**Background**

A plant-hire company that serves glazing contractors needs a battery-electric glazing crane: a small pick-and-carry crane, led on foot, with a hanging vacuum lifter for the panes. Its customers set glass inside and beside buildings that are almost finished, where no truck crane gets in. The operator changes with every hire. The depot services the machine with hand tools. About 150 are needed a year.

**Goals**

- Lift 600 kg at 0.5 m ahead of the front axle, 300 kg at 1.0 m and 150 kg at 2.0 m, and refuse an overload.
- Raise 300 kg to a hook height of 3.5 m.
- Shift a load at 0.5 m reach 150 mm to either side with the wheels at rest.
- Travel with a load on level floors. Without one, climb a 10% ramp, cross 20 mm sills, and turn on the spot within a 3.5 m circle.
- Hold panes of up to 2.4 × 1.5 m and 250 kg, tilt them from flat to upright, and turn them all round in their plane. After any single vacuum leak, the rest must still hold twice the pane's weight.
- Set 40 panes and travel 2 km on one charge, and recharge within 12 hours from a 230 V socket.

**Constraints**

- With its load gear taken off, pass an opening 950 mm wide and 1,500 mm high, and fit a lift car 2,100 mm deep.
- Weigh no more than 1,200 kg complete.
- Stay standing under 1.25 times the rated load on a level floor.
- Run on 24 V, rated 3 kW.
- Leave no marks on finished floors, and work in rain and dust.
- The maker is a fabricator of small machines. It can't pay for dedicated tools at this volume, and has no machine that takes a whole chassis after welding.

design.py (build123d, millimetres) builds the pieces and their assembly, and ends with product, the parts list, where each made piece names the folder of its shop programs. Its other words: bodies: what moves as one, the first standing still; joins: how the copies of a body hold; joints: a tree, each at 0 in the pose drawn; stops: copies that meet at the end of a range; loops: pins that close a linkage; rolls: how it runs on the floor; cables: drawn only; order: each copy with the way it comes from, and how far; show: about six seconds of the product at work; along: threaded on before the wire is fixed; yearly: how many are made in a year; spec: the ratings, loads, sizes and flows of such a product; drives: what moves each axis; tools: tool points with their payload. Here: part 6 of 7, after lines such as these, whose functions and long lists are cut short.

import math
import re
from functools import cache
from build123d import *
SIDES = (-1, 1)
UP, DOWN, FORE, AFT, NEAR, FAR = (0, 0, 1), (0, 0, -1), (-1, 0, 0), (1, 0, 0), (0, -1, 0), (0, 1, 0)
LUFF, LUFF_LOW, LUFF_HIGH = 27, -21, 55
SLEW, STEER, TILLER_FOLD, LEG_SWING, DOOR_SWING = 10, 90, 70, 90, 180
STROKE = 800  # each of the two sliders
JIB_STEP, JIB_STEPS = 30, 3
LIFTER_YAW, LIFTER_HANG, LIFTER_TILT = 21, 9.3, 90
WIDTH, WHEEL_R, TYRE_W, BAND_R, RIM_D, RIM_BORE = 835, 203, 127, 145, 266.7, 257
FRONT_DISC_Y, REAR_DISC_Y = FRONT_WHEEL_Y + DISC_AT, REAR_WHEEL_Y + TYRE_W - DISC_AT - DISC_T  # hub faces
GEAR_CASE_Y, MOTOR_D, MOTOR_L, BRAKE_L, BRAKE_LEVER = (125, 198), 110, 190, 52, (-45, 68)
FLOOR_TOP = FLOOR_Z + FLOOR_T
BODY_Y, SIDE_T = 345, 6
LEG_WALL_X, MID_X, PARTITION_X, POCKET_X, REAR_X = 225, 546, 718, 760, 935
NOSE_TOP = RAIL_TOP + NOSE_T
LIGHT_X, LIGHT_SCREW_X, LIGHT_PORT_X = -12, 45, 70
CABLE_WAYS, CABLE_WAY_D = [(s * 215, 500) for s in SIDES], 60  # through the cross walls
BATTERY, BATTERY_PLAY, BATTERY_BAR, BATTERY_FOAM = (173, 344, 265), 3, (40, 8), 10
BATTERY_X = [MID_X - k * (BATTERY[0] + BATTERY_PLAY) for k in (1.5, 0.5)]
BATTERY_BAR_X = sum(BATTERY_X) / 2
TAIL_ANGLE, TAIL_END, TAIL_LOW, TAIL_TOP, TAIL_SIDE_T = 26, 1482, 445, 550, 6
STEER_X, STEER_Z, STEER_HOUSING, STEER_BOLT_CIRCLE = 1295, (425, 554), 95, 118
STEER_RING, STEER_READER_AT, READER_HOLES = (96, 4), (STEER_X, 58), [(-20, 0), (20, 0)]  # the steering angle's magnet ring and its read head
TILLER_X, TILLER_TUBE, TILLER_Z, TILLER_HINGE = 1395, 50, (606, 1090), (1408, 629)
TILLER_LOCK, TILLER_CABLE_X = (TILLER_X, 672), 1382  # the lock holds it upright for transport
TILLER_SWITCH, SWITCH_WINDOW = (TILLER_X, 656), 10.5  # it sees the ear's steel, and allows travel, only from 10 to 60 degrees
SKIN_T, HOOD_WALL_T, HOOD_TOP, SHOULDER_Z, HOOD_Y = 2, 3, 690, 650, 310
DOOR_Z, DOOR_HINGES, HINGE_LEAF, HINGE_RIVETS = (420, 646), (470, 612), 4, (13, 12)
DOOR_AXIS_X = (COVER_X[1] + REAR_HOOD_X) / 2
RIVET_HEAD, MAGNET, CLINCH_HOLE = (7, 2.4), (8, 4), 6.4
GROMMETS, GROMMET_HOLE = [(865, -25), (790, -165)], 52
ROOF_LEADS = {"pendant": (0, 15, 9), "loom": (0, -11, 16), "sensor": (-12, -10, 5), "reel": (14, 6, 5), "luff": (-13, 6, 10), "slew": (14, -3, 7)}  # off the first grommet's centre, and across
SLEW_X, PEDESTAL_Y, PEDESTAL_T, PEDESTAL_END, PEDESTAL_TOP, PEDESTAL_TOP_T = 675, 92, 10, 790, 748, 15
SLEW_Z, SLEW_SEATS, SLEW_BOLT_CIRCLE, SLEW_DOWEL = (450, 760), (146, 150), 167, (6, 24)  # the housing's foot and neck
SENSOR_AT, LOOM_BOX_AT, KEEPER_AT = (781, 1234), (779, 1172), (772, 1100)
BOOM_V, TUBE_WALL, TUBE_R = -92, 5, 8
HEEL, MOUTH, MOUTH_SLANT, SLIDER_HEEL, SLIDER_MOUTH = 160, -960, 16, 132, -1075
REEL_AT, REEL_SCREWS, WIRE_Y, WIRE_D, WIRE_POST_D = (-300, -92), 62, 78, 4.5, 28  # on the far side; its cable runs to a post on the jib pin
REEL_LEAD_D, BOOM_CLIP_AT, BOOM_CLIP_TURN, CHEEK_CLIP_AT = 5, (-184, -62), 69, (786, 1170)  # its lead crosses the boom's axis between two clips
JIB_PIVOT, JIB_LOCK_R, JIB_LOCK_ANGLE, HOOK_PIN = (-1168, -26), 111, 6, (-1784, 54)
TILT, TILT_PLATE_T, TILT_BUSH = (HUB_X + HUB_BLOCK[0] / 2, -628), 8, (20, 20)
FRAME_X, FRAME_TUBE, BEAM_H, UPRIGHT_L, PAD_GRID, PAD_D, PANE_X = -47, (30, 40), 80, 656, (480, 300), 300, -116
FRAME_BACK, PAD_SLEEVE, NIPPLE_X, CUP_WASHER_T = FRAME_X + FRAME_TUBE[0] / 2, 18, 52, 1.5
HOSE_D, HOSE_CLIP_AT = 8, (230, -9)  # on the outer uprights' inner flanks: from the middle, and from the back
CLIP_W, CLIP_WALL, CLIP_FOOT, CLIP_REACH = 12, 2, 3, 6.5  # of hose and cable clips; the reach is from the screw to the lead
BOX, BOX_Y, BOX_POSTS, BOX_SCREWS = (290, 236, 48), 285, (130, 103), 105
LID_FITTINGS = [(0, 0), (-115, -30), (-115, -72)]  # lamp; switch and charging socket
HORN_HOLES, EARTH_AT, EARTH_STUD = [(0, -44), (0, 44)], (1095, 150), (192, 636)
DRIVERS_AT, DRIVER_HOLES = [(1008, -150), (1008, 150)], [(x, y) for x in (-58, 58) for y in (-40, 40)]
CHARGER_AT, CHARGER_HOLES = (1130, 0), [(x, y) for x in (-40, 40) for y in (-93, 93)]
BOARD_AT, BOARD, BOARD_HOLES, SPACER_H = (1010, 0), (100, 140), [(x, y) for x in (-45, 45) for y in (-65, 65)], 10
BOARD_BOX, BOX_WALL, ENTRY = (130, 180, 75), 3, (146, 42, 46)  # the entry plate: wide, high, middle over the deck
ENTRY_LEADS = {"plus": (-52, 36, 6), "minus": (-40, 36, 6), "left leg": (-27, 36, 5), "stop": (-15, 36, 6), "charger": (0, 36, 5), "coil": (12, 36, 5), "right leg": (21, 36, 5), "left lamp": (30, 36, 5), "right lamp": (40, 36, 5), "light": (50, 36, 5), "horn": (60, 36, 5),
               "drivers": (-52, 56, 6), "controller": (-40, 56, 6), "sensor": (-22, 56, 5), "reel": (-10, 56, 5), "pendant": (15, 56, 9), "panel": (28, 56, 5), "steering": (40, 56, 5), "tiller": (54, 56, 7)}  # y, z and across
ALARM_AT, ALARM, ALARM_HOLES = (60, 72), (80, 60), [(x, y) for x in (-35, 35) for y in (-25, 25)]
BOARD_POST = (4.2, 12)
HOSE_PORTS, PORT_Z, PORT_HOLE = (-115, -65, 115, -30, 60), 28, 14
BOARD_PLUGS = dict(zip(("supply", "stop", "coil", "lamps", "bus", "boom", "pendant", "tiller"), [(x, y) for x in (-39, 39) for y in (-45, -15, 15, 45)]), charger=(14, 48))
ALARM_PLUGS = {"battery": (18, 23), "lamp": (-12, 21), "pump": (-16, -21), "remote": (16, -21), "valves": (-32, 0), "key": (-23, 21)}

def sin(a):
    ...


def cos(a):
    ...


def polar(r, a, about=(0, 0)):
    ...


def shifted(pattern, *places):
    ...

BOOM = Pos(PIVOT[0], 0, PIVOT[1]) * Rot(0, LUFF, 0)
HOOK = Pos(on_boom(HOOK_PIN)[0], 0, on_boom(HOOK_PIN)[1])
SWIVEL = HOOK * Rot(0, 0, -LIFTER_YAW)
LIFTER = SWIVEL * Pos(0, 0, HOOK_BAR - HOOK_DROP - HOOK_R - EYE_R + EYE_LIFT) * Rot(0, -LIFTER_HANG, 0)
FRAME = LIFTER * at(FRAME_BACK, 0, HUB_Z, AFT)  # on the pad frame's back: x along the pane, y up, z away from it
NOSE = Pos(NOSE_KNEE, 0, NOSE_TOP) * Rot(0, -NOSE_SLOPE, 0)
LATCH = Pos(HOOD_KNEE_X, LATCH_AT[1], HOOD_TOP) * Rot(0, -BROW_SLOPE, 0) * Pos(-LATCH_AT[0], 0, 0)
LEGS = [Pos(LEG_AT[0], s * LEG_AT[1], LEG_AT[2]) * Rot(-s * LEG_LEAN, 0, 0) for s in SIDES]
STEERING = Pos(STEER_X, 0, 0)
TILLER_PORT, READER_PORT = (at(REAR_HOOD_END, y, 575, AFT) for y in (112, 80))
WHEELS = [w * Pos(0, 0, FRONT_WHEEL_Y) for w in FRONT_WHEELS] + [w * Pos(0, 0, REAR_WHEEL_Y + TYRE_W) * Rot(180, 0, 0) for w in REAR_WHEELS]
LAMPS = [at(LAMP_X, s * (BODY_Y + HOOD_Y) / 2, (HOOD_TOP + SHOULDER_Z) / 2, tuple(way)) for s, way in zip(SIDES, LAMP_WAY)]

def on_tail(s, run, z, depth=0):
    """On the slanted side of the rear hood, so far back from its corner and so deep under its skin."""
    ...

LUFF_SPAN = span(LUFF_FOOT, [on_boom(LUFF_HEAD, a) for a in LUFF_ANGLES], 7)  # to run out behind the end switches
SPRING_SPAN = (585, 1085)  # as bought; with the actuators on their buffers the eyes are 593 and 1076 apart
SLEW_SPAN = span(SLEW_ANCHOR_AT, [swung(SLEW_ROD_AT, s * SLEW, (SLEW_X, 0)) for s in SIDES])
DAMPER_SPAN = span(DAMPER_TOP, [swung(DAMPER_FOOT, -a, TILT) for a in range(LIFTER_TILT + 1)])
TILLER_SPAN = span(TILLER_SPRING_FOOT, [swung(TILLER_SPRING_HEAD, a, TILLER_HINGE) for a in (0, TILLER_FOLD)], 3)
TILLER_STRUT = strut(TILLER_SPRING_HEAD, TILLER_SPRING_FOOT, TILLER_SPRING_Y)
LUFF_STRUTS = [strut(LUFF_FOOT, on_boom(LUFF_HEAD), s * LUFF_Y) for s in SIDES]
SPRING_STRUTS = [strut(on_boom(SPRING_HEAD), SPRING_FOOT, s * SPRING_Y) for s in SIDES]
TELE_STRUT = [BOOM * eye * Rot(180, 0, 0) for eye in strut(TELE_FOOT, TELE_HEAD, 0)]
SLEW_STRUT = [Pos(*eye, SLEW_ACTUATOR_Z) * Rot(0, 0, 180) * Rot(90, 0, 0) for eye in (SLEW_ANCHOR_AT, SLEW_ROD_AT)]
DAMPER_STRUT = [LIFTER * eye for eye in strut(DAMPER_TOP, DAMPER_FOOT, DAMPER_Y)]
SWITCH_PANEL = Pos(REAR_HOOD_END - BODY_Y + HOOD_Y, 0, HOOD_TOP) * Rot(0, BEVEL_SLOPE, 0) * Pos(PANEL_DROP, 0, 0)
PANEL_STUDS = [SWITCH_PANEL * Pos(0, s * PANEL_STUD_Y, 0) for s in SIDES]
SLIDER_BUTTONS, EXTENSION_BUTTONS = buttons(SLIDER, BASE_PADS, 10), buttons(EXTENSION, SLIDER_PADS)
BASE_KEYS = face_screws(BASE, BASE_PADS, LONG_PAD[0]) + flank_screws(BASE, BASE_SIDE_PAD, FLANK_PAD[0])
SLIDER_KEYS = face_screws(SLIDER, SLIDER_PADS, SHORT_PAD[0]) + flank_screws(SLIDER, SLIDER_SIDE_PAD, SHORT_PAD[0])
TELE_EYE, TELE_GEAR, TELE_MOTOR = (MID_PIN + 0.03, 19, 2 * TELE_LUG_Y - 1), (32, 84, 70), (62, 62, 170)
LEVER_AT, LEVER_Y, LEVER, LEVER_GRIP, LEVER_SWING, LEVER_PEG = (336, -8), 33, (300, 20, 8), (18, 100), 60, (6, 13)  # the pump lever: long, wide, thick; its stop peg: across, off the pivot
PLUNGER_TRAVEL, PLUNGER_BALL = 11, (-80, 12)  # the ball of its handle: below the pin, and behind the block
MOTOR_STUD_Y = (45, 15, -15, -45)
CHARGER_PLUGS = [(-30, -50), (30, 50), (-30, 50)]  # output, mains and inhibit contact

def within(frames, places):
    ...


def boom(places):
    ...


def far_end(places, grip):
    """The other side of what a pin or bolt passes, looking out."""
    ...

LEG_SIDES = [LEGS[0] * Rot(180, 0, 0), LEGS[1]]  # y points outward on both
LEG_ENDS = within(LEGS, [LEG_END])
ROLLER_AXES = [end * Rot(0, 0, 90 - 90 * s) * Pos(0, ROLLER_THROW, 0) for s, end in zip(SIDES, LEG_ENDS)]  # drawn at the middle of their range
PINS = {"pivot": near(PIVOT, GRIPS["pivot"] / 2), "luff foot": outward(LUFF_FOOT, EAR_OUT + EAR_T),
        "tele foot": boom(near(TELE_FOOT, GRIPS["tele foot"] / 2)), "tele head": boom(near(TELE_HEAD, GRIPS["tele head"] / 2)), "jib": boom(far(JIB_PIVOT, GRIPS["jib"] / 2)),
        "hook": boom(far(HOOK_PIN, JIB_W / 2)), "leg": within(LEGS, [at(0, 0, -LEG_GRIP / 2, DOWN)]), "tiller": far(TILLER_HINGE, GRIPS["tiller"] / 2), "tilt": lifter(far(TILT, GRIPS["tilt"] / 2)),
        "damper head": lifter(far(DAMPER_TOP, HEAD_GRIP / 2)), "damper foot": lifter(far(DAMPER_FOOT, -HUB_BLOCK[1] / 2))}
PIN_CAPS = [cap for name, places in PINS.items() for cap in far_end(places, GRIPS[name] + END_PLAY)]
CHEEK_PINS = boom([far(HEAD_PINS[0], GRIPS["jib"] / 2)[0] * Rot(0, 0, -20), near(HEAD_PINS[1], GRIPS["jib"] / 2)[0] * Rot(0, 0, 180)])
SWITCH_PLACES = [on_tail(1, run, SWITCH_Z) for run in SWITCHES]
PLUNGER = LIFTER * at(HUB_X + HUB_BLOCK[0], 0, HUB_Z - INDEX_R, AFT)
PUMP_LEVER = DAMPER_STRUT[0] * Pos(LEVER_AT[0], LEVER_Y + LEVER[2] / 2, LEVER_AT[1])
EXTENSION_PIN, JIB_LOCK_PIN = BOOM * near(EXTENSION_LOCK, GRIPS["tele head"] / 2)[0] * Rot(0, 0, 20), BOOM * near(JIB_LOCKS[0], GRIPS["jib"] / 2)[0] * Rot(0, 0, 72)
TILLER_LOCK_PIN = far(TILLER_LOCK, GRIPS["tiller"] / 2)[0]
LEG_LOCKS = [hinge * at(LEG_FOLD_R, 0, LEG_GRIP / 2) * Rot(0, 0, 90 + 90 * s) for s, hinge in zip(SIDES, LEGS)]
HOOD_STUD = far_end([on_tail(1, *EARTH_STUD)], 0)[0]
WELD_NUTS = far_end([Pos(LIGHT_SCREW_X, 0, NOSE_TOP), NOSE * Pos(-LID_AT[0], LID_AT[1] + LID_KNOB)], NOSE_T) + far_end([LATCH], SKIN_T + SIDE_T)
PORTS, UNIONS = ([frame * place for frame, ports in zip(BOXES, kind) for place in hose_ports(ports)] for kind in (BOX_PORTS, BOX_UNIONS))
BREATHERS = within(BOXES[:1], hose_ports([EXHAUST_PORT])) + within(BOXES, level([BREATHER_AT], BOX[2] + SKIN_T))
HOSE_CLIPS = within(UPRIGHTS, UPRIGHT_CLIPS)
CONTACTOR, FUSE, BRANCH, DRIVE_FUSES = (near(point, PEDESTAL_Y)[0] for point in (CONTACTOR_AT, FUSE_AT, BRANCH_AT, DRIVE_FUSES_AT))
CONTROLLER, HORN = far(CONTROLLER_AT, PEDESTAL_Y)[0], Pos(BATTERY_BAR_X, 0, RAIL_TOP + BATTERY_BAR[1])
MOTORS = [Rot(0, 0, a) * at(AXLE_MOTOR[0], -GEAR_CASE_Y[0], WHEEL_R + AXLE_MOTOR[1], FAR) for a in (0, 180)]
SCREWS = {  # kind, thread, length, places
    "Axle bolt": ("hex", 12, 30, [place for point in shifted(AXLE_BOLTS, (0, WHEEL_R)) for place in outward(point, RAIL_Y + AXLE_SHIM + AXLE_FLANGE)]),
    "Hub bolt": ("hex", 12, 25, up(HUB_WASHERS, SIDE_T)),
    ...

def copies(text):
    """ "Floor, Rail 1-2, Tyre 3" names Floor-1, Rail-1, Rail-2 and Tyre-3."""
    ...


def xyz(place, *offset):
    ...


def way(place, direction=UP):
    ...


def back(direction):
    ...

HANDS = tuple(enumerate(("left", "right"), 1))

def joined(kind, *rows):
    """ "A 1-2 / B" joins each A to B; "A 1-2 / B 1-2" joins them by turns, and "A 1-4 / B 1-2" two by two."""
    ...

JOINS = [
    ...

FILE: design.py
    *joined("press", "Tyre band 1-4 / Rim 1-4", "Steering stop 1-2 / Tail deck", "Leg stop 1-4 / Leg lug 1, Leg lug 3", "Tiller stop 1-2 / Tiller ear 1", "Tilt stop 1-2 / Tilt plate 1", "Steering peg / Tiller plate", "Rear axle / Steering post",
            "Steering cup 1-2, Steering seal 1-2 / Steering housing", "Slew cup 1-2, Slew seal 1-2 / Slew housing", "Slew dowel 1-4 / Pedestal top", "Wheel bearing outer 1-2 / Rear hub 1-2", "End bearing outer 1-2 / Rear hub 1-2", "Hub cap 1-2 / Rear hub 1-2",
            "Pivot bush 1-2 / Pivot tube", "Spindle bush 1-2, Tilt spacer 1-2 / Hub block", "Wear button 1-8 / Slider tube, Extension tube", "Slider heel pad, Extension heel pad / Slider tube, Extension tube", "Clinch nut 1-8, Unit stud 13 / Rear hood", "Clinch nut 9-10 / Hood wall", "Lid post 1-8 / Pump box, Battery box", "Board post 1-4 / Pump box", "Unit stud 1-12 / Pump box, Battery box"),
    *joined("glue", "Door magnet 1-2 / Mid wall", "Steering ring / Steering hub", "Tiller switch 2-3 / Stabiliser 1-2", "Tiller switch nut 2-3 / Stabiliser 1-2", "Light lens / Work light", "Battery foam / Battery bar", "Hatch seal / Hatch", "Lid seal 1-2 / Pump lid, Battery lid"),
    *joined("stake", "Rivet 1-4, Rivet 9-12 / Door 1-2", "Rivet 5-8, Rivet 13-16 / Rear hood"),
    *joined("snap", "Grommet, Luff grommet, Port grommet 5-6 / Rear hood", "Entry plate / Control box", "Nose grommet / Nose plate", "Nose grommet 2-3 / Recess roof 1-2", "Wall grommet 1-2 / Mid wall", "Partition grommet 1-2 / Partition 1-2", "Port grommet 1-4 / Pump box, Battery box", "Vacuum gauge 1-2 / Pump lid"),
    *joined("linked", "Lifting eye / Hook"),
    *joined("rests", "Battery 1-2 / Floor"),  # in their tray, under the bar's foam
    *joined("magnet", "Pendant / Tiller tube", "Lifter remote / Battery box"),
    *joined("clamp", "Saddle cap / Telescope actuator", "Pin clip 1-2 / Cheek pin 1-2"),
]


def joint(kind, name, on, place, axis, limits=None, **more):
    """Each joint is named after the body that it moves, unless it says otherwise."""
    return {"name": name, "type": kind, "on": on, "moves": name, "at": xyz(place), "axis": way(place, axis), **({"range": list(limits)} if limits else {}), **more}


def strut_joints(case, rod, on, eyes, lengths):
    drawn = (eyes[1].position - eyes[0].position).length
    return [joint("hinge", case, on, eyes[0], FAR), joint("slide", rod, case, eyes[0], AFT, [round(length - drawn, 2) for length in lengths])]


def loop(rod, body, eyes):
    return {"between": [rod, body], "at": xyz(eyes[1]), "axis": way(eyes[1], FAR)}


def stop(name, value, between):
    return {"joint": name, "at": value, "between": copies(between)}


JIB_RANGE, DOOR_AXIS_Y = -JIB_STEP * (JIB_STEPS - 1), BODY_Y + HINGE_LEAF + RIVET_HEAD[1]
JOINTS = [
    *(joint("hinge", f"{hand} front wheel", "frame", Pos(0, s * FRONT_DISC_Y, WHEEL_R), FAR) for s, (_, hand) in zip(SIDES, HANDS)),
    joint("hinge", "steering", "frame", STEERING * Pos(0, 0, STEER_Z[0]), UP, (-STEER, STEER), holds_by="hand"),
    *(joint("hinge", f"{hand} rear wheel", "steering", Pos(STEER_X, s * REAR_DISC_Y, WHEEL_R), FAR) for s, (_, hand) in zip(SIDES, HANDS)),
    joint("slide", "tiller lock", "steering", TILLER_LOCK_PIN, UP, (0, 75), comes_out=True),
    joint("hinge", "tiller", "steering", Pos(TILLER_HINGE[0], 0, TILLER_HINGE[1]), FAR, (0, TILLER_FOLD), after={"tiller lock": 75}, holds_by=copies("Tiller lock, Tiller tube")),
    *strut_joints("tiller spring", "tiller spring rod", "tiller", TILLER_STRUT, TILLER_SPAN),  # 20 N m upright and 25 folded, against 16 of the tiller's weight
    *(joint("slide", f"{hand} leg lock", "frame", LEG_LOCKS[k - 1], UP, (0, 85), comes_out=True) for k, hand in HANDS),
    *(joint("hinge", f"{hand} leg", "frame", LEG_SIDES[k - 1], UP, (0, LEG_SWING), after={f"{hand} leg lock": 85}, holds_by=[f"Leg lock-{k}", f"Stabiliser-{k}"]) for k, hand in HANDS),
    *(joint("hinge", f"roller {2 * k - n}", f"{hand} leg", ROLLER_AXES[k - 1], UP) for k, hand in HANDS for n in (1, 0)),
    *(joint("hinge", f"{hand} door", "frame", Pos(DOOR_AXIS_X, s * DOOR_AXIS_Y, DOOR_HINGES[0]), (0, 0, -s), (0, DOOR_SWING), holds_by=[f"Door magnet-{k}", f"Door-{k}"]) for s, (k, hand) in zip(SIDES, HANDS)),
    joint("hinge", "slew", "frame", Pos(SLEW_X, 0, SLEW_Z[1]), UP, (-SLEW, SLEW), moves="column"),
    *strut_joints("slew case", "slew rod", "frame", SLEW_STRUT, SLEW_SPAN),
    joint("hinge", "luff", "column", BOOM, FAR, (LUFF_LOW - LUFF, LUFF_HIGH - LUFF), moves="boom", after={"telescope": STROKE}),
    *(each for k, hand in HANDS for each in strut_joints(f"{hand} luff case", f"{hand} luff rod", "column", LUFF_STRUTS[k - 1], LUFF_SPAN)),
    *(each for k, hand in HANDS for each in strut_joints(f"{hand} spring", f"{hand} spring rod", "boom", SPRING_STRUTS[k - 1], SPRING_SPAN)),
    joint("slide", "telescope", "boom", BOOM * Pos(MOUTH, 0, BOOM_V), FORE, (0, STROKE), moves="slider"),
    joint("slide", "extension lock", "slider", EXTENSION_PIN, UP, (0, 105), comes_out=True),
    joint("slide", "extension", "slider", BOOM * Pos(SLIDER_MOUTH, 0, BOOM_V), FORE, (0, STROKE), after={"extension lock": 105}, holds_by=copies("Lock pin 1, Extension tube")),
    joint("slide", "jib lock", "extension", JIB_LOCK_PIN, UP, (0, 105), comes_out=True),
    joint("hinge", "jib", "extension", BOOM * Pos(JIB_PIVOT[0], 0, JIB_PIVOT[1]), FAR, (JIB_RANGE, 0), after={"jib lock": 105}, holds_by=copies("Lock pin 2, Jib side")),
    joint("hinge", "swing", "jib", HOOK, FAR, (LUFF - LUFF_HIGH, LUFF - LUFF_LOW), moves="hook head", after={"telescope": STROKE}, holds_by="load"),
    joint("hinge", "swivel", "hook head", SWIVEL, UP, moves="hook", after={"slew": 0, "jib": 0, "telescope": STROKE, "luff": -12, "swing": 12, "tilt": -LIFTER_TILT}),
    # The hand pump tilts the pane and the valves hold it anywhere: 290 kg asks 7.6 kN upright, where the cylinder's lever is 47.
    # That is 123 bar on the pump's 14 plunger: 140 N at the grip, and 33 strokes from flat to upright.
    joint("hinge", "tilt", "hook", LIFTER * Pos(TILT[0], 0, TILT[1]), FAR, (-LIFTER_TILT, 0), moves="hub", after={"telescope": STROKE}, holds_by=copies("Damper, Damper rod")),
    *strut_joints("damper", "damper rod", "hook", DAMPER_STRUT, DAMPER_SPAN),
    joint("hinge", "pump lever", "damper", PUMP_LEVER, NEAR, (0, LEVER_SWING), holds_by="hand"),
    joint("slide", "plunger", "hub", PLUNGER, UP, (0, PLUNGER_TRAVEL), holds_by=copies("Plunger body, Plunger pin")),
    joint("hinge", "rotation", "hub", FRAME, UP, moves="pad frame", after={"plunger": PLUNGER_TRAVEL, "telescope": STROKE}, holds_by=copies("Plunger pin, Index disc")),
]
LOOPS = [loop("slew rod", "column", SLEW_STRUT), loop("damper rod", "hub", DAMPER_STRUT), loop("tiller spring rod", "steering", TILLER_STRUT),
         *(loop(f"{hand} luff rod", "boom", LUFF_STRUTS[k - 1]) for k, hand in HANDS), *(loop(f"{hand} spring rod", "column", SPRING_STRUTS[k - 1]) for k, hand in HANDS)]
STOPS = [
    stop("steering", -STEER, "Steering peg, Steering stop 1"), stop("steering", STEER, "Steering peg, Steering stop 2"),
    stop("tiller", 0, "Tiller tube, Tiller stop 1"), stop("tiller", TILLER_FOLD, "Tiller tube, Tiller stop 2"),
    *(stop(f"{hand} leg", value, f"Stabiliser {k}, Leg stop {2 * k - n}") for k, hand in HANDS for value, n in ((0, 1), (LEG_SWING, 0))),
    *(stop(f"{hand} door", 0, f"Door {k}, Mid wall") for k, hand in HANDS),
    *(stop("telescope", value, "Telescope rod, Telescope actuator") for value in (0, STROKE)),
    stop("extension", 0, "Boom head, Slider tube"), stop("extension", STROKE, "Wear button 8, Short pad 2"),
    stop("jib", 0, "Jib side, Boom head"), stop("jib", JIB_RANGE, "Jib side, Jib stop"),
    stop("tilt", 0, "Hub block, Tilt stop 1"), stop("tilt", -LIFTER_TILT, "Hub block, Tilt stop 2"),
    *(stop("pump lever", value, "Damper lever, Damper") for value in (0, LEVER_SWING)),
]

# Wheels: 600 W each through 40:1. The controller sets each wheel's speed from the steering angle, and turns the inner one back beyond 75 degrees.
# Travel is 1.1 m/s unladen and 0.3 m/s with a load on the hook, ramped at 0.5 m/s2; the brakes set once it stands, or on a stop button.
# The control board holds the load to the chart: 600 kg at 0.5 m ahead of the front axle, 380 at 1.0, 300 at 1.4, 250 at 1.5, 150 at 2.1, 100 at 2.6.
# The reel gives it the length of both sections and the boom's angle, one inclinometer the chassis's slope, and the other the jib's, from which it knows the hole that is pinned.
# So it reckons with the hook's true lever (979, 1216 or 1312 at 55 degrees), and trips at 105% of the chart, 630 kg at most. Without a signal, or between two holes, the boom only draws in.
DRIVES = [
    *({"joint": f"{hand} front wheel", "by": copies(f"Transaxle, Half shaft {k}"), "rated": 100, "peak": 250, "speed": 310, "brake": True} for k, hand in HANDS),
    {"joint": "slew", "by": copies("Slew actuator, Slew rod"), "rated": 1100, "peak": 1400, "speed": 2, "brake": True},
    {"joint": "luff", "by": copies("Luff actuator, Luff rod"), "rated": 18500, "peak": 22200, "speed": 2.6, "brake": True},
    {"joint": "telescope", "by": copies("Telescope actuator, Telescope rod"), "rated": 16000, "peak": 20000, "speed": 25, "brake": True},
]


def put(text, source=UP, travel=1500):
    """One step for each copy; source is a direction, or a place for each copy whose z axis points to where it comes from."""
    names = [text] if text.startswith("@") else copies(text)
    sources = [source] * len(names) if isinstance(source[0], (int, float)) else [way(place) for place in source]
    return [{"put": [name], "from": list(direction), "travel": travel} for name, direction in zip(names, sources, strict=True)]


def together(text, source=UP, travel=1500):
    return [{"put": copies(text), "from": list(source), "travel": travel}]


def sideways(text, frame=Location(), travel=600):
    """Pairs, each copy from its own side."""
    return [{"put": [name], "from": way(frame, (NEAR, FAR)[k % 2]), "travel": travel} for k, name in enumerate(copies(text))]


def driven(name, first=1, last=None):
    places = SCREWS[name][3][first - 1:last]
    return put(f"{name} {first}-{first + len(places) - 1}", places, SCREWS[name][2] + 5)


def capped(first, last=None):
    return [*put(f"Pin cap {first}-{last or first}", PIN_CAPS[first - 1:last or first], 10), *driven("Pin screw", first, last or first)]


def group(name, *steps, source=None):
    built = [{"group": name, "steps": [step for some in steps for step in some]}]
    return built + put(f"@{name}", source) if source else built


def slid(name, *moves):
    return [{"put": [name] if name.startswith("@") else copies(name), "path": [list(move) for move in moves]}]


def wheel(k):
    out = way(WHEELS[k - 1])
    return group(f"wheel {k}", put(f"Rim {k}"), put(f"Wheel disc {k}", out), together(f"Tyre band {k}, Tyre {k}", out), source=(NEAR, FAR)[(k - 1) % 2]) + driven("Wheel bolt", 4 * k - 3, 4 * k)


def rear_hub(k):
    out = (NEAR, FAR)[k - 1]
    return [*group(f"rear hub {k}", put(f"Rear hub {k}"), together(f"Wheel bearing outer {k}, Wheel bearing inner {k}", back(out)),
                   together(f"End bearing outer {k}, End bearing inner {k}", out), source=out), *put(f"Wide washer {k}", out), *driven("Axle screw", k, k), *put(f"Hub cap {k}", out)]


def leg(k):
    out, end = way(LEG_SIDES[k - 1], FAR), way(LEG_ENDS[k - 1])
    return [*group(f"leg {k}", put(f"Stabiliser {k}"), put(f"Tiller switch {k + 1}, Tiller switch nut {k + 1}", way(LEG_SIDES[k - 1], NEAR)), driven("Lanyard screw", k, k), put(f"Roller {2 * k - 1}-{2 * k}, Roller sleeve {k}, Roller washer {k}", end), driven("Roller bolt", k, k), source=out),
            *put(f"Leg pin {k}", PINS["leg"][k - 1:k]), *capped(7 + k), *put(f"Leg lock {k}", LEG_LOCKS[k - 1:k])]


def pads(text, inner):
    """Top, bottom and side pads slide into the mouth, each after its shims, while the inner sections are drawn out."""
    aside = {name: way(BOOM, (-400, 0, 0)) for name in copies(inner)}
    outs = zip(copies(text), ((0, 0, 300), (0, 0, -300), (0, -300, 0), (0, 300, 0)))
    return [{"put": [name], "path": [way(BOOM, (-170, 0, 0)), way(BOOM, out)], "aside": aside} for pad, out in outs for name in (pad.replace("pad", "shim"), pad)]


def bearing_unit(name, *more, source):
    """A housing with its bearings, spacer and seals."""
    return group(f"{name.lower()} housing", put(f"{name} housing"), put(f"{name} cup 1, {name} cone 1, {name} seal 1", DOWN), put(f"{name} cup 2, {name} spacer, {name} cone 2, {name} seal 2"), *more, source=source)


def union_nuts(first, last):
    return [step for k in range(first, last + 1) for step in slid(f"Union nut {k}", way((UNIONS + BREATHERS)[k - 1], (0, 0, -20)), way(FRAME, (0, 0, 100)))]


EXTENSION_SET = "Extension tube, Boom head, Button shim 5-8, Wear button 5-8, Extension heel shim, Extension heel pad"
SLIDER_SET = "Slider tube, Slider collar 1-2, Telescope spacer 1-2, Slider strap 1-2, Button shim 1-4, Wear button 1-4, Slider heel shim, Slider heel pad, Short shim 1-4, Short pad 1-4, Slider key 1-8, Pad screw 1-8, Lock pin 1"
B_UP, B_DOWN, B_FORE, B_AFT = (way(BOOM, direction) for direction in (UP, DOWN, FORE, AFT))
L_UP, L_FORE, L_AFT, L_NEAR, L_FAR = (way(LIFTER, direction) for direction in (UP, FORE, AFT, NEAR, FAR))
READER_SCREW = len(SCREWS["Module screw"][3]) - 1  # the last two are the steering reader's
CHASSIS = [
    *put("Floor, Battery guide 1-2, Rail 1-2, Battery stop, Mid wall"), *put("Bumper", FORE), *put("Rear wall", AFT), *put("Pedestal side 1-2, Diaphragm, Pedestal back, Pedestal top"), *put("Slew anchor", FAR), *put("Latch bar", FORE), *put("Weld nut 3", WELD_NUTS[2:], 50),
    *sideways("Leg wall 1-2, Pocket wall 1-2, Pocket plate 1-2"), *put("Leg lug 1-2", NEAR), *put("Leg lug 3-4", FAR), *sideways("Recess roof 1-2, Side plate 1-2"), *put("Partition 1-2"), *put("Hood tab 1-2", AFT),
    *put("Tail bottom", AFT), *put("Tail ballast"), *driven("Ballast bolt", 4), *put("Tail deck", AFT), *put("Tail side 1-2", [on_tail(s, 0, 0) for s in SIDES]), *put("Tail end", AFT), *sideways("Tie ring 1-2"), *put("Tie ring 3-4, Hood rest 1-2", [on_tail(s, 0, 0) for s in 2 * SIDES]),
]
RUNNING_GEAR = [
    *put("Steering stop 1-2"), *put("Leg stop 1-4", within(LEGS, 2 * [Rot(180, 0, 0)])), *sideways("Door magnet 1-2"),
    *together("Transaxle, Traction motor 1-2, Traction brake 1-2, Half shaft 1-2", DOWN), *put("Axle shim 1-2"), *driven("Axle bolt"), *sideways("Front hub 1-2, Hub washer 1-2"), *driven("Hub bolt", 1, 2), *leg(1), *leg(2), *wheel(1), *wheel(2),
    *bearing_unit("Steering", source=DOWN), *driven("Steering screw"), *put("Steering reader"), *driven("Module screw", READER_SCREW),
    *group("steering post", put("Steering post"), put("Rear axle", FAR), driven("Set screw", 2), rear_hub(1), rear_hub(2), source=DOWN), *put("Steering key", AFT),
    *group("steering hub", put("Steering hub"), put("Steering ring", DOWN), source=UP), *wheel(3), *wheel(4),
    *group("tiller plate", put("Tiller plate, Tiller ear 1-2"), put("Ear stud, Tiller stop 1-2", FAR), put("Steering peg", DOWN), source=UP), *driven("Tiller screw"), *driven("Post bolt"),
]
ELECTRICS = [
    *slid("Mid ballast", (0, 0, 275), (0, -800, 0)), *put("Side ballast 1-2"), *driven("Ballast bolt", 1, 3),
    *put("Nose grommet 2-3", UP, 40), *put("Wall grommet 1-2, Partition grommet 1-2", FORE, 40), *slid("Battery 2", (BATTERY_X[0] - BATTERY_X[1], 0, 0), (0, 0, 700)), *put("Battery 1"),
    *group("battery bar", put("Battery bar"), put("Battery foam", DOWN)), *slid("@battery bar", (0, 0, 40), (-200, 0, 0), (0, 0, 600)), *driven("Rail screw"),
    *put("Main fuse, Branch fuses, Drive fuses, Contactor", NEAR), *put("Traction controller", FAR), *put("Horn, Actuator driver 1-2, Charger"), *driven("Module screw", 1, READER_SCREW - 1), *driven("Earth screw"),
    *group("control box", put("Control box"), put("Entry plate", FORE), source=UP), *put("Board spacer 1-4, Control board"), *driven("Board screw", 1, 4), *put("Control lid"), *driven("Control lid screw"),
]

COVERS = [
    *group("nose", put("Nose plate, Hood wall"), put("Weld nut 1-2", WELD_NUTS[:2]), put("Clinch nut 9-10", AFT), put("Nose grommet"), put("Nose lid, Lid knob", way(NOSE)), together("Work light, Light lens"), driven("Light screw"), source=UP), *driven("Nose screw"),
    *group("front hood", put("Front hood top"), sideways("Front hood left, Front hood right"), source=UP), *driven("Lip screw"), *put("Hood latch", [LATCH]),
    *group("rear hood", put("Rear hood"), put("Clinch nut 1-8", DOWN), put("Grommet, Luff grommet"), put("Port grommet 5-6", AFT), put("Unit stud 13, Isolator, Stop button, Mains inlet", SWITCH_PLACES[:1] + SWITCH_PLACES), slid("Unit nut 13", way(HOOD_STUD, (0, 0, 20)), way(HOOD_STUD, (0, 0, 50)), (0, 0, -300)),
           *(slid(f"Switch nut {k}", way(SWITCH_PLACES[k - 1], (0, 0, -50)), (0, 0, -300)) for k in (1, 2, 3)), put("Switch panel", [SWITCH_PANEL]), put("Lamp nut 7-8", far_end(PANEL_STUDS, 0), 60),
           *(together(f"Door leaf {k}, Hood leaf {k}", (NEAR, FAR)[k > 2]) for k in range(1, 5)), put("Rivet 5-8", NEAR), put("Rivet 13-16", FAR), put("Door 1-2", FORE), put("Rivet 1-4", NEAR), put("Rivet 9-12", FAR), source=UP), *driven("Hood screw"),
    *group("centre cover", put("Centre cover"), put("Side lamp 1-2", LAMPS), put("Lamp nut 1-2", far_end(LAMPS, 0)), source=UP), *driven("Cover screw"),
    *group("tiller", put("Tiller tube"), put("Tiller hook", AFT), put("Tube stud, Tiller switch", FAR), slid("Tiller switch nut", (0, -24, 0), (0, 0, -100)),
           together("Tiller head, Throttle 1-2, Horn key, Belly switch"), driven("Head screw"), put("Pendant", FORE), source=UP), *put("Tiller pin", PINS["tiller"]), *capped(10), *put("Tiller lock", FAR),
    *together("Tiller spring, Tiller spring rod", FAR), *put("Stud washer 1-2", FAR), *driven("Stud screw"),
]
COLUMN = [
    *bearing_unit("Slew", put("Seal sleeve 1", DOWN), put("Seal sleeve 2"), source=UP), *driven("Slew screw"), *put("Slew dowel 1-4"), *put("Seat plate, Seat washer 1-4", DOWN), *driven("Seat bolt"),
    *group("column", put("Column foot"), put("Kingpin, Slew clevis", DOWN), put("Column deck"), put("Column front", FORE), put("Column back", AFT), sideways("Left cheek, Right cheek"), put("Luff beam", AFT), put("Beam ear 1-4"),
           put("Sensor guard", NEAR), put("Angle sensor"), put("Loom box, Cable plate", NEAR), driven("Sensor screw", 1, 4), driven("Keeper screw"), put("Cable clip 2", FAR), driven("Clip screw", 2, 2), source=UP),
    *put("Kingpin cap", DOWN), *driven("Kingpin bolt"), *group("slew drive", together("Slew actuator, Slew rod"), put("Anchor sleeve", DOWN)), *slid("@slew drive", (0, 0, 5), (45, 0, 0), (0, 300, 0)),
    *put("Anchor washer"), *driven("Anchor bolt"), *put("Slew pin", UP, 120), *driven("Set screw", 1, 1),
    *group("hatch", put("Hatch, Handle 1-2"), put("Hatch seal", DOWN), driven("Handle screw"), source=UP), *driven("Hatch screw"),
]
BOOM_ORDER = [
    *group("extension", put("Extension tube"), put("Boom head", B_FORE), put("Button shim 5-8, Wear button 5-8", 2 * boom(EXTENSION_BUTTONS)), put("Extension heel shim, Extension heel pad", B_UP)),
    *group("slider", put("Slider tube"), put("Slider strap 1", B_UP), put("Slider strap 2", B_DOWN), sideways("Slider collar 1-2"), put("Telescope spacer 1-2", B_DOWN),
           put("Button shim 1-4, Wear button 1-4", 2 * boom(SLIDER_BUTTONS)), put("Slider heel shim, Slider heel pad", B_UP),
           put("@extension", B_FORE), pads("Short pad 1-4", EXTENSION_SET), put("Slider key 1-8, Pad screw 1-8", 2 * boom(SLIDER_KEYS), 25), put("Lock pin 1", NEAR)),
    *group("boom", put("Base tube"), put("Base strap 1", B_UP), put("Base strap 2, Telescope lug 1-2, Saddle", B_DOWN), sideways("Base collar 1-2, Luff spacer 1-2, Fork bridge 1-2, Fork gusset 1-2, Fork ear 1-2, Heel plate 1-2"), put("Pivot tube", NEAR),
           sideways("Pivot bush 1-2"), put("Grease nipple", B_AFT), put("Tie sleeve", B_UP), driven("Tie bolt"), put("Lock nut", FAR), put("@slider", B_FORE), pads("Long pad 1-2, Flank pad 1-2", f"{EXTENSION_SET}, {SLIDER_SET}"),
           put("Base key 1-8, Long pad screw 1-8", 2 * boom(BASE_KEYS), 25), together("Telescope actuator, Telescope rod", B_DOWN), put("Telescope foot pin, Telescope head pin", NEAR), capped(4, 5),
           put("Saddle cap", B_DOWN), driven("Saddle screw"), put("Service cover", NEAR), driven("Service screw"), put("Length reel, Cable clip", FAR), driven("Reel screw"), driven("Clip screw", 1, 1), put("Heel cap", B_AFT), sideways("Heel cap screw 1-2"), source=FORE),
    *put("Pivot pin", NEAR), *capped(1), *sideways("Short sleeve 1-2, Long sleeve 1-2"), *together("Gas spring 1, Gas spring rod 1", NEAR), *together("Gas spring 2, Gas spring rod 2", FAR), *sideways("Eye washer 1-4"),
    *driven("Short eye bolt"), *driven("Long eye bolt"),
    *({**slid(f"Luff actuator {k}, Luff rod {k}", (0, 0, 60), (0, s * 300, 0))[0], "turn": {"at": xyz(LUFF_STRUTS[k - 1][0]), "axis": list(FAR), "angle": -8}} for s, (k, _) in zip(SIDES, HANDS)),
    *sideways("Luff foot pin 1-2, Luff head pin 1-2"), *capped(2, 3), *driven("Flange screw"),
]
JIB_ORDER = [
    *put("Jib cheek 1-2", B_FORE), *put("Cheek pin 1-2", CHEEK_PINS), *put("Clip spacer 1-2", far_end(CHEEK_PINS, 0)), *put("Pin clip 1-2", [place * Rot(0, 90, 0) for place in far_end(CHEEK_PINS, 0)]),
    *put("Jib stop", B_DOWN), *driven("Stop bolt"), *put("Stop nut", FAR), *group("jib", put("Jib side 1"), put("Jib back, Jib belly, Jib side 2, Sensor pad", FAR), source=B_UP), *put("Jib pin", FAR), *capped(6), *put("Lock pin 2", NEAR),
    *together("Hook head, Hook, Hook latch", DOWN), *put("Hook pin", FAR), *capped(7), *put("Wire post, Angle sensor 2", FAR), *driven("Wire screw"), *driven("Sensor screw", 5),
]
LIFTER_ORDER = [
    *group("pump box", put("Pump box"), put("Lid post 1-4, Board post 1-4, Unit stud 1-6", L_FORE), put("Port grommet 1-2, Hose union 1-4, Breather 1", PORTS[:2] + UNIONS[:4] + BREATHERS[:1], 30), union_nuts(1, 4), union_nuts(7, 7),
           put("Vacuum pump, Vacuum valve 1-2, Unit nut 1-6, Alarm board", L_AFT), driven("Board screw", 5)),
    *group("battery box", put("Battery box"), put("Lid post 5-8, Unit stud 7-12", L_FORE), put("Port grommet 3-4, Hose union 5-6", PORTS[2:] + UNIONS[4:], 30), union_nuts(5, 6), put("Reservoir 1-2, Lifter battery, Unit nut 7-12", L_AFT)),
    *group("pad frame", put("Index disc"), put("Middle upright, Cross beam 1-2, Spindle, Upright 1-2, Pad sleeve 1-6, Suction pad 1-6", L_FORE), put("Cup washer 1-6", L_AFT), driven("Cup screw"),
           put("Hose clip 1-4", HOSE_CLIPS, 30), driven("Clip screw", 3), put("@pump box", L_AFT), put("@battery box", L_AFT), driven("Box screw"),
           group("pump lid", put("Pump lid"), put("Vacuum gauge 1-2, Release key, Breather 2", L_AFT), put("Lamp nut 6, Union nut 8, Lid seal 1", L_FORE), source=L_AFT),
           group("battery lid", put("Battery lid"), put("Lifter lamp, Lifter switch, Charging socket, Breather 3", L_AFT), put("Lamp nut 3-5, Union nut 9, Lid seal 2", L_FORE), source=L_AFT), driven("Lid screw"), put("Lifter remote", L_AFT)),
    *group("hanger", put("Hanger"), sideways("Head plate 1-2, Tilt plate 1-2", LIFTER), put("Tilt stop 1-2", L_FAR), group("eye", put("Lifting eye"), sideways("Eye spacer 1-4", LIFTER), source=L_UP), driven("Head bolt"), put("Lock nut 2-3", L_FAR)),
    *group("lifter", put("Hub block"), put("Damper lug", L_NEAR), put("Spindle bush 1", L_FORE), put("Spindle bush 2", L_AFT), sideways("Tilt spacer 1-2", LIFTER), put("Damper foot pin", L_FAR),
           together("Plunger body, Plunger pin", L_AFT), put("@hanger", L_AFT), put("Tilt pin", L_FAR), capped(11),
           put("@pad frame", L_FORE), put("Hub washer 3", L_AFT), driven("Hub bolt", 3), put("Damper head pin", L_FAR), put("Clip spacer 3", L_NEAR), together("Damper, Damper rod, Damper lever", L_NEAR), capped(12, 13)),
    *slid("@lifter", (0, 0, 15), way(SWIVEL, (0, -20, 19)), way(SWIVEL, (0, -100, 0)), (-600, 0, 0)), *put("Glass pane", L_FORE),
]
ORDER = [*CHASSIS, *RUNNING_GEAR, *ELECTRICS, *COVERS, *COLUMN, *BOOM_ORDER, *JIB_ORDER, *LIFTER_ORDER]


def cable(d, finish, start, end, *runs):
    """start, end: the ways in which it leaves and arrives; runs: a body, a frame and points in that frame. A point in a hole ends in the hole's axis."""
    points = [(body, (frame * Pos(*p[:3])).position, p[3:] and Vector(*way(frame, p[3]))) for body, frame, *spots in runs for p in spots]
    steps = [(b[1] - a[1]).normalized() for a, b in zip(points, points[1:])]
    ways = [Vector(*way(runs[0][1], start)), *(a + b for a, b in zip(steps, steps[1:])), Vector(*way(runs[-1][1], end))]
    ways = [axis * axis.dot(w) if isinstance(axis, Vector) else w for (_, _, axis), w in zip(points, ways)]
    return {"d": d, "finish": finish, "through": [[body, [round(v, 1) for v in p], [round(v, 3) for v in w.normalized()]] for (body, p, _), w in zip(points, ways)]}


def lead(d, finish, start, end, *points):
    return cable(d, finish, start, end, ("frame", WORLD, *points))


def hose(d, finish, start, end, *points):
    return cable(d, finish, start, end, ("pad frame", FRAME, *points))


def crossing(x, side, y, z):
    """Aft through the near (0) or far (1) cable way of the wall at x, off its centre."""
    return [(x + run, CABLE_WAYS[side][0] + y, CABLE_WAYS[side][1] + z, AFT) for run in (-12, 22)]


def through(name=None):
    """Down through its hole in the first roof grommet, or through the second."""
    (x, y), (u, v, _) = (GROMMETS[0], ROOF_LEADS[name]) if name else (GROMMETS[1], (0, 0, 0))
    return [(x + u, y + v, HOOD_TOP + z, UP) for z in (12, -14)]


def boxed(name, plug):
    """Aft through its hole in the entry plate, and down to a plug of the control board."""
    (y, z, _), (u, v), front = ENTRY_LEADS[name], BOARD_PLUGS[plug], BOARD_AT[0] - BOARD_BOX[0] / 2
    over = [(BOARD_AT[0] + u - 36, (2 * v + y) / 3, TAIL_TOP + z - 2)] * (u > 0)
    return [*((front + run, y, TAIL_TOP + z, AFT) for run in (-10, 5)), *over, (BOARD_AT[0] + u, BOARD_AT[1] + v, TAIL_TOP + BOX_WALL + SPACER_H + 1.6)]


def on_driver(k, x, y):
    """A stud (x < 0) or plug of the near (0) or far (1) driver."""
    return DRIVERS_AT[k][0] + x, DRIVERS_AT[k][1] + y, TAIL_TOP + (52 if x < 0 else 48)


def alarm_plug(name):
    return ALARM_AT[0] + ALARM_PLUGS[name][0] - BOX_Y, ALARM_AT[1] + ALARM_PLUGS[name][1], BOARD_POST[1] + 1.6


def port(side, k, top, run=(-8, 8)):
    """Out through a wall of the pump box (-1) or the battery box (1)."""
    return [(side * BOX_Y + HOSE_PORTS[k], top * (BOX[1] / 2 + y), PORT_Z, FAR) for y in run]


def union(side, k, top):
    return port(side, k, top, (-14, 21))


def lid_plug(k):
    return BOX_Y + LID_FITTINGS[k][0], LID_FITTINGS[k][1], BOX[2] + SKIN_T - 24


def nipple(k, top):
    """Those of the outer columns both face the hub."""
    return k * PAD_GRID[0] + NIPPLE_X * (-1 if k > 0 else 1), top * PAD_GRID[1], PANE_X - FRAME_BACK + 42


def to_pad(k, top, layer):
    """Through the clip on an outer upright, and on to its pad."""
    x, z = k * (PAD_GRID[0] - FRAME_TUBE[1] / 2 - CLIP_WALL - HOSE_D * (layer + 0.5)), HOSE_CLIP_AT[1] - CLIP_REACH - HOSE_D / 2
    return [*((x, top * (HOSE_CLIP_AT[0] + y), z, FAR) for y in (-CLIP_W / 2, CLIP_W / 2)), (x - k * 12, top * (PAD_GRID[1] - 22), z), nipple(k, top)]


def diagonal(k, top, low):
    """From a middle pad to an outer one across from it, passing in front of the cross beam."""
    start = [(36, 268, 8), (-14, 236, 9), (-46, 196, -8), (-100, 105, -28)] if k < 0 else [(58, 274, -16), (78, 215, -18), (130, 110, -32)]
    return [nipple(0, -top), *((x, -top * y, z) for x, y, z in start), (k * 200, 0, low), (k * 310, top * 85, low), (k * 415, top * 165, -32), *to_pad(k, top, 1)]


def clipped(place, sense):
    """Through a cable clip, along its y axis or against it."""
    return [(*xyz(place, CLIP_REACH + REEL_LEAD_D / 2, sense * y, CLIP_WALL + REEL_LEAD_D / 2), way(place, FAR)) for y in (-CLIP_W / 2, CLIP_W / 2)]


WORLD, PLUS, MINUS, SHEATH, BLUE = Location(), "#b8181c rubber", "black rubber", "black rubber", "#1e50b4 plastic"
EARTH = "#6aa82a rubber"
POST_Z = FLOOR_TOP + BATTERY[2] + 18
FUSE_IN, FUSE_OUT = (xyz(FUSE, 0, y, 40) for y in (-22, 22))
CONTACTOR_IN, CONTACTOR_OUT = (xyz(CONTACTOR, x, 0, 86) for x in (-16, 16))
CHARGER_FUSE, CONTROL_FUSE = (xyz(BRANCH, 0, y, 38) for y in (12, -12))
DRIVE_FEED, NEAR_DRIVE_FUSE, FAR_DRIVE_FUSE = (xyz(DRIVE_FUSES, x, y, 40) for x, y in ((22, 0), (-16, -11), (-16, 11)))
CONTROLLER_PLUS, CONTROLLER_MINUS = (xyz(CONTROLLER, 0, y, 62) for y in (36, -36))
MOTOR_STUDS, BRAKE_PLUG = [xyz(CONTROLLER, -34, y, 62) for y in MOTOR_STUD_Y], xyz(CONTROLLER, 36, 30, 58)
MOTOR_POSTS = [xyz(motor, x, -MOTOR_D / 2 - 12, GEAR_CASE_Y[0]) for motor in MOTORS for x in (-12, 12)]
BRAKE_POSTS, BRAKE_LEVERS = ([xyz(motor, x, -y, MOTOR_L + z) for motor in MOTORS] for x, y, z in ((0, 50, 36), (*BRAKE_LEVER, 8)))
CHARGER_OUT, CHARGER_IN, CHARGER_INHIBIT = ((x, y, TAIL_TOP + 78) for x, y in shifted(CHARGER_PLUGS, CHARGER_AT))
WIRE_TURN = [polar((WIRE_POST_D + WIRE_D) / 2 + 0.2, a, JIB_PIVOT) for a in range(270, -91, -45)]
INTO_PANEL = (-sin(TAIL_ANGLE), -cos(TAIL_ANGLE), 0)
# Supply rails
#   24 V, 200 A: two 12 V batteries in series, main fuse, isolator, contactor; 35 mm2. It feeds the traction controller (160 A at peak) and the drive fuses. Travel and boom take turns.
#   24 V, 2 x 100 A: each actuator driver (80 A at peak) has a drive fuse and a pair of 16 mm2 leads of its own.
#   24 V, 7.5 A: from behind the isolator through its branch fuse to the control board, which makes 5 V for its processor.
#   230 V, 3 A: the mains inlet to the charger; hood and chassis each have an earth wire. The charger gives 20 A through the 30 A branch fuse to the battery, ahead of the isolator.
#   12 V, 3 A: the lifter's own fused battery through its switch to the alarm board; its charging socket lies on the battery.
# Loads
#   Traction motors, their brakes and speed sensors: traction controller; two 16 mm2 leads and a 6-core lead each, through the far cable way.
#   Luff motors, brakes, load cells, encoders and end switches: driver 1; a hybrid cable each. Slew: driver 2. Telescope: driver 2, by the boom loom and loom box.
#   Length reel (length and boom angle): analogue inputs of the control board. Its 6-core lead also takes 24 V and CAN to the jib's inclinometer, by the reel's slip rings and cable.
#   Both inclinometers, steering reader, tiller head, pendant, switch panel, controller and drivers: the board's CAN bus. Tiller switch: tiller head.
#   Stop: two channels, each through the pendant's key and then the stop button. One feeds the contactor's coil from plus, the other holds the enable line of controller and drivers at minus.
#   Either cuts all drives and sets their brakes; no short in the pendant's lead bridges the stop button. The board reads both and the contactor's mirror contact, and locks out if they differ.
#   Charging interlock: the charger's inhibit contact lies in series with the contactor's coil and opens on the mains, so that nothing drives while the cord is in; the board reads it too.
#   Side lamps, work light and horn: switched outputs of the control board.
#   Stabiliser switches: inputs of the control board, which refuses any load, and stops the wheels under one, until both see their pins.
#   Vacuum pump, two valves with their vacuum switches, lamp and remote: alarm board. The release coils are fed only through the release key, so that letting go takes it and the remote's key together.
#   The blue and the black circuit each run pump, check valve, reservoir, valve and three pads in a triangle round the hub, the last one plugged; at -0.65 bar one alone holds twice the lifter's rating of 290 kg.
#   The pump blows out through a breather in the box's lower wall. Valves, vacuum switches and gauges open into the box, which breathes through its lid, as the battery's does. The lamp has the outside sounder.
#   The lifter's head stands 470 to 590 from the spindle, from 10 behind the frame's back. In that ring the hoses are clipped 15 in front of that back; all other hoses and leads stay within 450.
# The leads of the pendant and of the lifter's remote are coiled, and are drawn smooth
CABLES = [
    lead(11, PLUS, UP, DOWN, (BATTERY_X[0], 130, POST_Z), (BATTERY_BAR_X, 110, 520), (BATTERY_X[1], 130, POST_Z)),
    lead(11, PLUS, UP, FAR, (BATTERY_X[1], -130, POST_Z), (480, -190, 492), *crossing(MID_X, 0, 0, 0), (600, -190, 530), FUSE_IN),
    lead(11, MINUS, UP, NEAR, (BATTERY_X[0], -130, POST_Z), (300, -70, 515), (400, 120, 545), *crossing(MID_X, 1, -10, 10), (622, 205, 560), CONTROLLER_MINUS),
    lead(11, PLUS, NEAR, back(INTO_PANEL), FUSE_OUT, (605, -215, 585), (655, -240, 530), *crossing(PARTITION_X, 0, -10, 10), (805, -170, 515), (828, 0, 530), (865, 185, 590), (955, 228, 622), xyz(SWITCH_PLACES[0], 0, 4, -45)),
    lead(11, PLUS, INTO_PANEL, FAR, xyz(SWITCH_PLACES[0], 0, -4, -45), (955, 226, 606), (868, 180, 572), (812, 0, 515), (795, -160, 500), *crossing(PARTITION_X, 0, 10, 10)[::-1], (650, -228, 528), CONTACTOR_IN),
    lead(11, PLUS, NEAR, NEAR, CONTACTOR_OUT, (668, -258, 560), (655, -255, 500), *crossing(PARTITION_X, 0, -10, -10), (815, -140, 470), (840, 0, 460), (815, 140, 470), *crossing(PARTITION_X, 1, -10, -10)[::-1], (655, 205, 500), CONTROLLER_PLUS),
    lead(11, PLUS, NEAR, FAR, CONTACTOR_OUT, (680, -205, 538), (664, -182, 492), DRIVE_FEED),
    lead(8, PLUS, NEAR, DOWN, NEAR_DRIVE_FUSE, (645, -190, 478), *crossing(PARTITION_X, 0, 10, -10), (850, -200, 545), (930, -182, 645), on_driver(0, -30, -28)),
    lead(8, PLUS, NEAR, DOWN, FAR_DRIVE_FUSE, (645, -195, 510), *crossing(PARTITION_X, 0, 0, 20), (815, -170, 545), (848, 0, 560), (885, 112, 612), (945, 122, 640), on_driver(1, -30, -28)),
    lead(8, MINUS, FAR, DOWN, CONTROLLER_MINUS, (655, 198, 560), *crossing(PARTITION_X, 1, -10, 10), (850, 205, 560), (930, 182, 645), on_driver(1, -30, 28)),
    lead(8, MINUS, FAR, DOWN, CONTROLLER_MINUS, (648, 215, 555), *crossing(PARTITION_X, 1, 10, -10), (825, 165, 505), (860, 0, 535), (888, -112, 612), (945, -122, 640), on_driver(0, -30, 28)),
    lead(6, PLUS, NEAR, FAR, FUSE_OUT, (605, -165, 590), CHARGER_FUSE),
    lead(6, PLUS, UP, FAR, CHARGER_OUT, (1065, -110, 668), (960, -235, 640), (860, -235, 540), *crossing(PARTITION_X, 0, 0, 0)[::-1], (630, -205, 515), CHARGER_FUSE),
    lead(6, MINUS, UP, DOWN, CHARGER_OUT, (1070, -78, 655), (1005, -112, 642), on_driver(0, -30, 28)),
    lead(7, SHEATH, INTO_PANEL, DOWN, xyz(SWITCH_PLACES[2], 0, 0, -45), (1062, 185, 628), (1105, 100, 665), (1142, 62, 662), CHARGER_IN),
    lead(5, SHEATH, UP, DOWN, CHARGER_INHIBIT, (1082, 44, 648), (1000, 22, 641), (915, 6, 636), (896, 0, 608), *boxed("charger", "charger")),
    lead(5, SHEATH, back(way(SWITCH_PANEL)), DOWN, xyz(PANEL_STUDS[1], 0, 0, -12), (1180, 90, 646), (1100, 80, 640), (1000, 54, 641), (920, 36, 641), (902, 30, 622), *boxed("panel", "tiller")),
    lead(4, EARTH, INTO_PANEL, DOWN, xyz(SWITCH_PLACES[2], 0, 5, -45), (1072, 190, 606), (*EARTH_AT, TAIL_TOP + 5)),
    lead(4, EARTH, INTO_PANEL, back(INTO_PANEL), xyz(SWITCH_PLACES[2], 0, -5, -45), (1072, 208, 634), xyz(HOOD_STUD, 0, 0, 12)),
    *(lead(8, finish, UP, NEAR, post, (post[0] + 30, 15 + 9 * k, 384), (135, 85 - 14 * k, 405), (172, 115 - 14 * k, 455), (230, 165 - 10 * k, 490 + 5 * k), (400, CABLE_WAYS[1][0] + y, CABLE_WAYS[1][1] + z), *crossing(MID_X, 1, y, z), (603, 212, (CABLE_WAYS[1][1] + z + stud[2]) / 2), stud)
      for k, (finish, post, (y, z), stud) in enumerate(zip(2 * (PLUS, MINUS), MOTOR_POSTS, ((10, -10), (0, 0), (20, 0), (10, 10)), MOTOR_STUDS))),
    lead(7, SHEATH, UP, NEAR, BRAKE_POSTS[0], (-30, 110, 385), (100, 125, 400), (165, 135, 452), (230, 165, 478), *crossing(MID_X, 1, -10, -10), (650, 190, 495), BRAKE_PLUG),
    lead(7, SHEATH, UP, NEAR, BRAKE_POSTS[1], (110, -85, 390), (165, 0, 450), (230, 115, 478), *crossing(MID_X, 1, -20, 0), (650, 186, 505), BRAKE_PLUG),
    lead(5, SHEATH, AFT, AFT, BRAKE_LEVERS[0], (-40, 62, 362), (0, 0, 366), (40, -62, 362), BRAKE_LEVERS[1]),  # the Bowden cable between the release levers
    lead(5, SHEATH, AFT, DOWN, (LIGHT_X + 34, 0, 480), (58, 0, 470), (LIGHT_PORT_X, 0, NOSE_TOP + 6), (LIGHT_PORT_X, 0, NOSE_TOP - 10), (105, 20, 402), (150, 90, 445), (230, 180, 470), *crossing(MID_X, 1, 0, -19), *crossing(PARTITION_X, 1, 0, -19), (870, 100, 560), *boxed("light", "lamps")),
    *(lead(5, SHEATH, back(way(place)), DOWN, xyz(place, 0, 0, -12), (640, s * 270, 560), *crossing(PARTITION_X, s > 0, s * 20, 0), (860, 20 + s * 70, 572), *boxed(f"{hand} lamp", "lamps")) for s, place, (_, hand) in zip(SIDES, LAMPS, HANDS)),
    lead(5, SHEATH, UP, DOWN, xyz(HORN, 0, 20, 34), (420, 110, 510), *crossing(MID_X, 1, 0, 19), *crossing(PARTITION_X, 1, 0, 19), (875, 115, 575), *boxed("horn", "lamps")),
    lead(6, PLUS, NEAR, FAR, CONTACTOR_IN, (640, -202, 560), CONTROL_FUSE),
    lead(6, PLUS, NEAR, DOWN, CONTROL_FUSE, (635, -185, 500), *crossing(PARTITION_X, 0, 0, -19), (865, -105, 560), *boxed("plus", "supply")),
    lead(6, MINUS, UP, DOWN, on_driver(0, -30, 28), (948, -112, 625), (905, -88, 605), (900, -52, 590), *boxed("minus", "supply")),
    lead(6, SHEATH, INTO_PANEL, DOWN, xyz(SWITCH_PLACES[1], 0, 0, -45), (1078, 128, 628), (1000, 102, 638), (905, 75, 632), (878, 15, 600), *boxed("stop", "stop")),
    lead(5, SHEATH, UP, UP, *boxed("coil", "coil")[::-1], (872, -30, 572), (830, -150, 525), *crossing(PARTITION_X, 0, 20, 0)[::-1], (682, -165, 505), xyz(CONTACTOR, 0, -24, 55)),
    lead(6, SHEATH, UP, DOWN, *boxed("drivers", "bus")[::-1], (905, -72, 615), (925, -102, 652), (1005, -140, 655), on_driver(0, 32, 0)),
    lead(6, SHEATH, UP, DOWN, on_driver(0, 32, 0), (1040, -100, 650), (1040, 100, 650), on_driver(1, 32, 0)),
    lead(6, SHEATH, UP, NEAR, *boxed("controller", "bus")[::-1], (885, -15, 598), (850, 110, 560), (805, 200, 525), *crossing(PARTITION_X, 1, 10, 10)[::-1], (676, 215, 550), xyz(CONTROLLER, 36, -30, 58)),
    cable(7, SHEATH, DOWN, DOWN, ("tiller", WORLD, (TILLER_CABLE_X, 0, TILLER_Z[1] + 20), (TILLER_CABLE_X, 0, 700), (TILLER_CABLE_X, 0, 630)), ("steering", WORLD, (TILLER_CABLE_X, 0, 590), (1398, 12, 556)),
          ("frame", WORLD, (1442, 32, 555), (1432, 75, 555), (1385, 98, 555), (1340, 82, 555), (1298, 100, 560), xyz(TILLER_PORT, 0, 0, 12), xyz(TILLER_PORT, 0, 0, -14), (1140, 114, 592), (1060, 102, 616), (925, 102, 616), (895, 76, 610), *boxed("tiller", "tiller"))),
    cable(3, SHEATH, NEAR, UP, ("tiller", WORLD, (TILLER_SWITCH[0], 0, TILLER_SWITCH[1]), (1406, -13, 668), (1409, -12, 720), (1403, -4, 1050), (1401, 0, TILLER_Z[1] + 20))),
    lead(5, SHEATH, FAR, DOWN, (STEER_X, STEER_READER_AT[1] + 8, TAIL_TOP + 8), (1280, 80, 570), xyz(READER_PORT, 0, 0, 12), xyz(READER_PORT, 0, 0, -14), (1180, 96, 586), (1060, 96, 602), (915, 94, 602), (886, 66, 604), *boxed("steering", "tiller")),
    cable(9, SHEATH, UP, DOWN, ("tiller", WORLD, (1351, 0, 1041), (1314, 0, 1080)), ("frame", WORLD, (1240, 0, 1003), (1148, 0, 882), (1047, 0, 811), (928, -4, 790), *through("pendant"), (885, 6, 625), *boxed("pendant", "pendant"))),
    cable(16, SHEATH, AFT, DOWN, ("column", WORLD, (LOOM_BOX_AT[0] + 40, -92, LOOM_BOX_AT[1]), (895, -100, 1067)), ("frame", WORLD, (950, -100, 915), (955, -85, 810), (885, -48, 755), *through("loom"), (892, 30, 645), (965, 105, 664), on_driver(1, 0, -28))),
    cable(5, SHEATH, AFT, DOWN, ("column", WORLD, (LOOM_BOX_AT[0] + 40, -92, LOOM_BOX_AT[1] - 14), (882, -100, 1062)), ("frame", WORLD, (936, -100, 912), (941, -88, 816), (872, -52, 757), *through("sensor"), (878, -28, 622), *boxed("sensor", "boom"))),
    cable(16, SHEATH, FORE, way(TELE_STRUT[0], FORE), ("column", WORLD, (LOOM_BOX_AT[0] - 40, -92, LOOM_BOX_AT[1]), (660, -102, 1186)), ("boom", WORLD, (520, -104, 1212), (400, -92, 1240), (345, -45, 1215), (385, -5, 1165), xyz(TELE_STRUT[0], TELE_GEAR[1] + TELE_MOTOR[2], 0, TELE_MOTOR[0]))),
    cable(28, SHEATH, FORE, (-0.97, 0.16, 0.12), ("column", WORLD, (LOOM_BOX_AT[0] - 40, -92, LOOM_BOX_AT[1]), (660, -102, 1186)), ("boom", WORLD, (520, -104, 1212), (400, -92, 1240))),  # the conduit over it
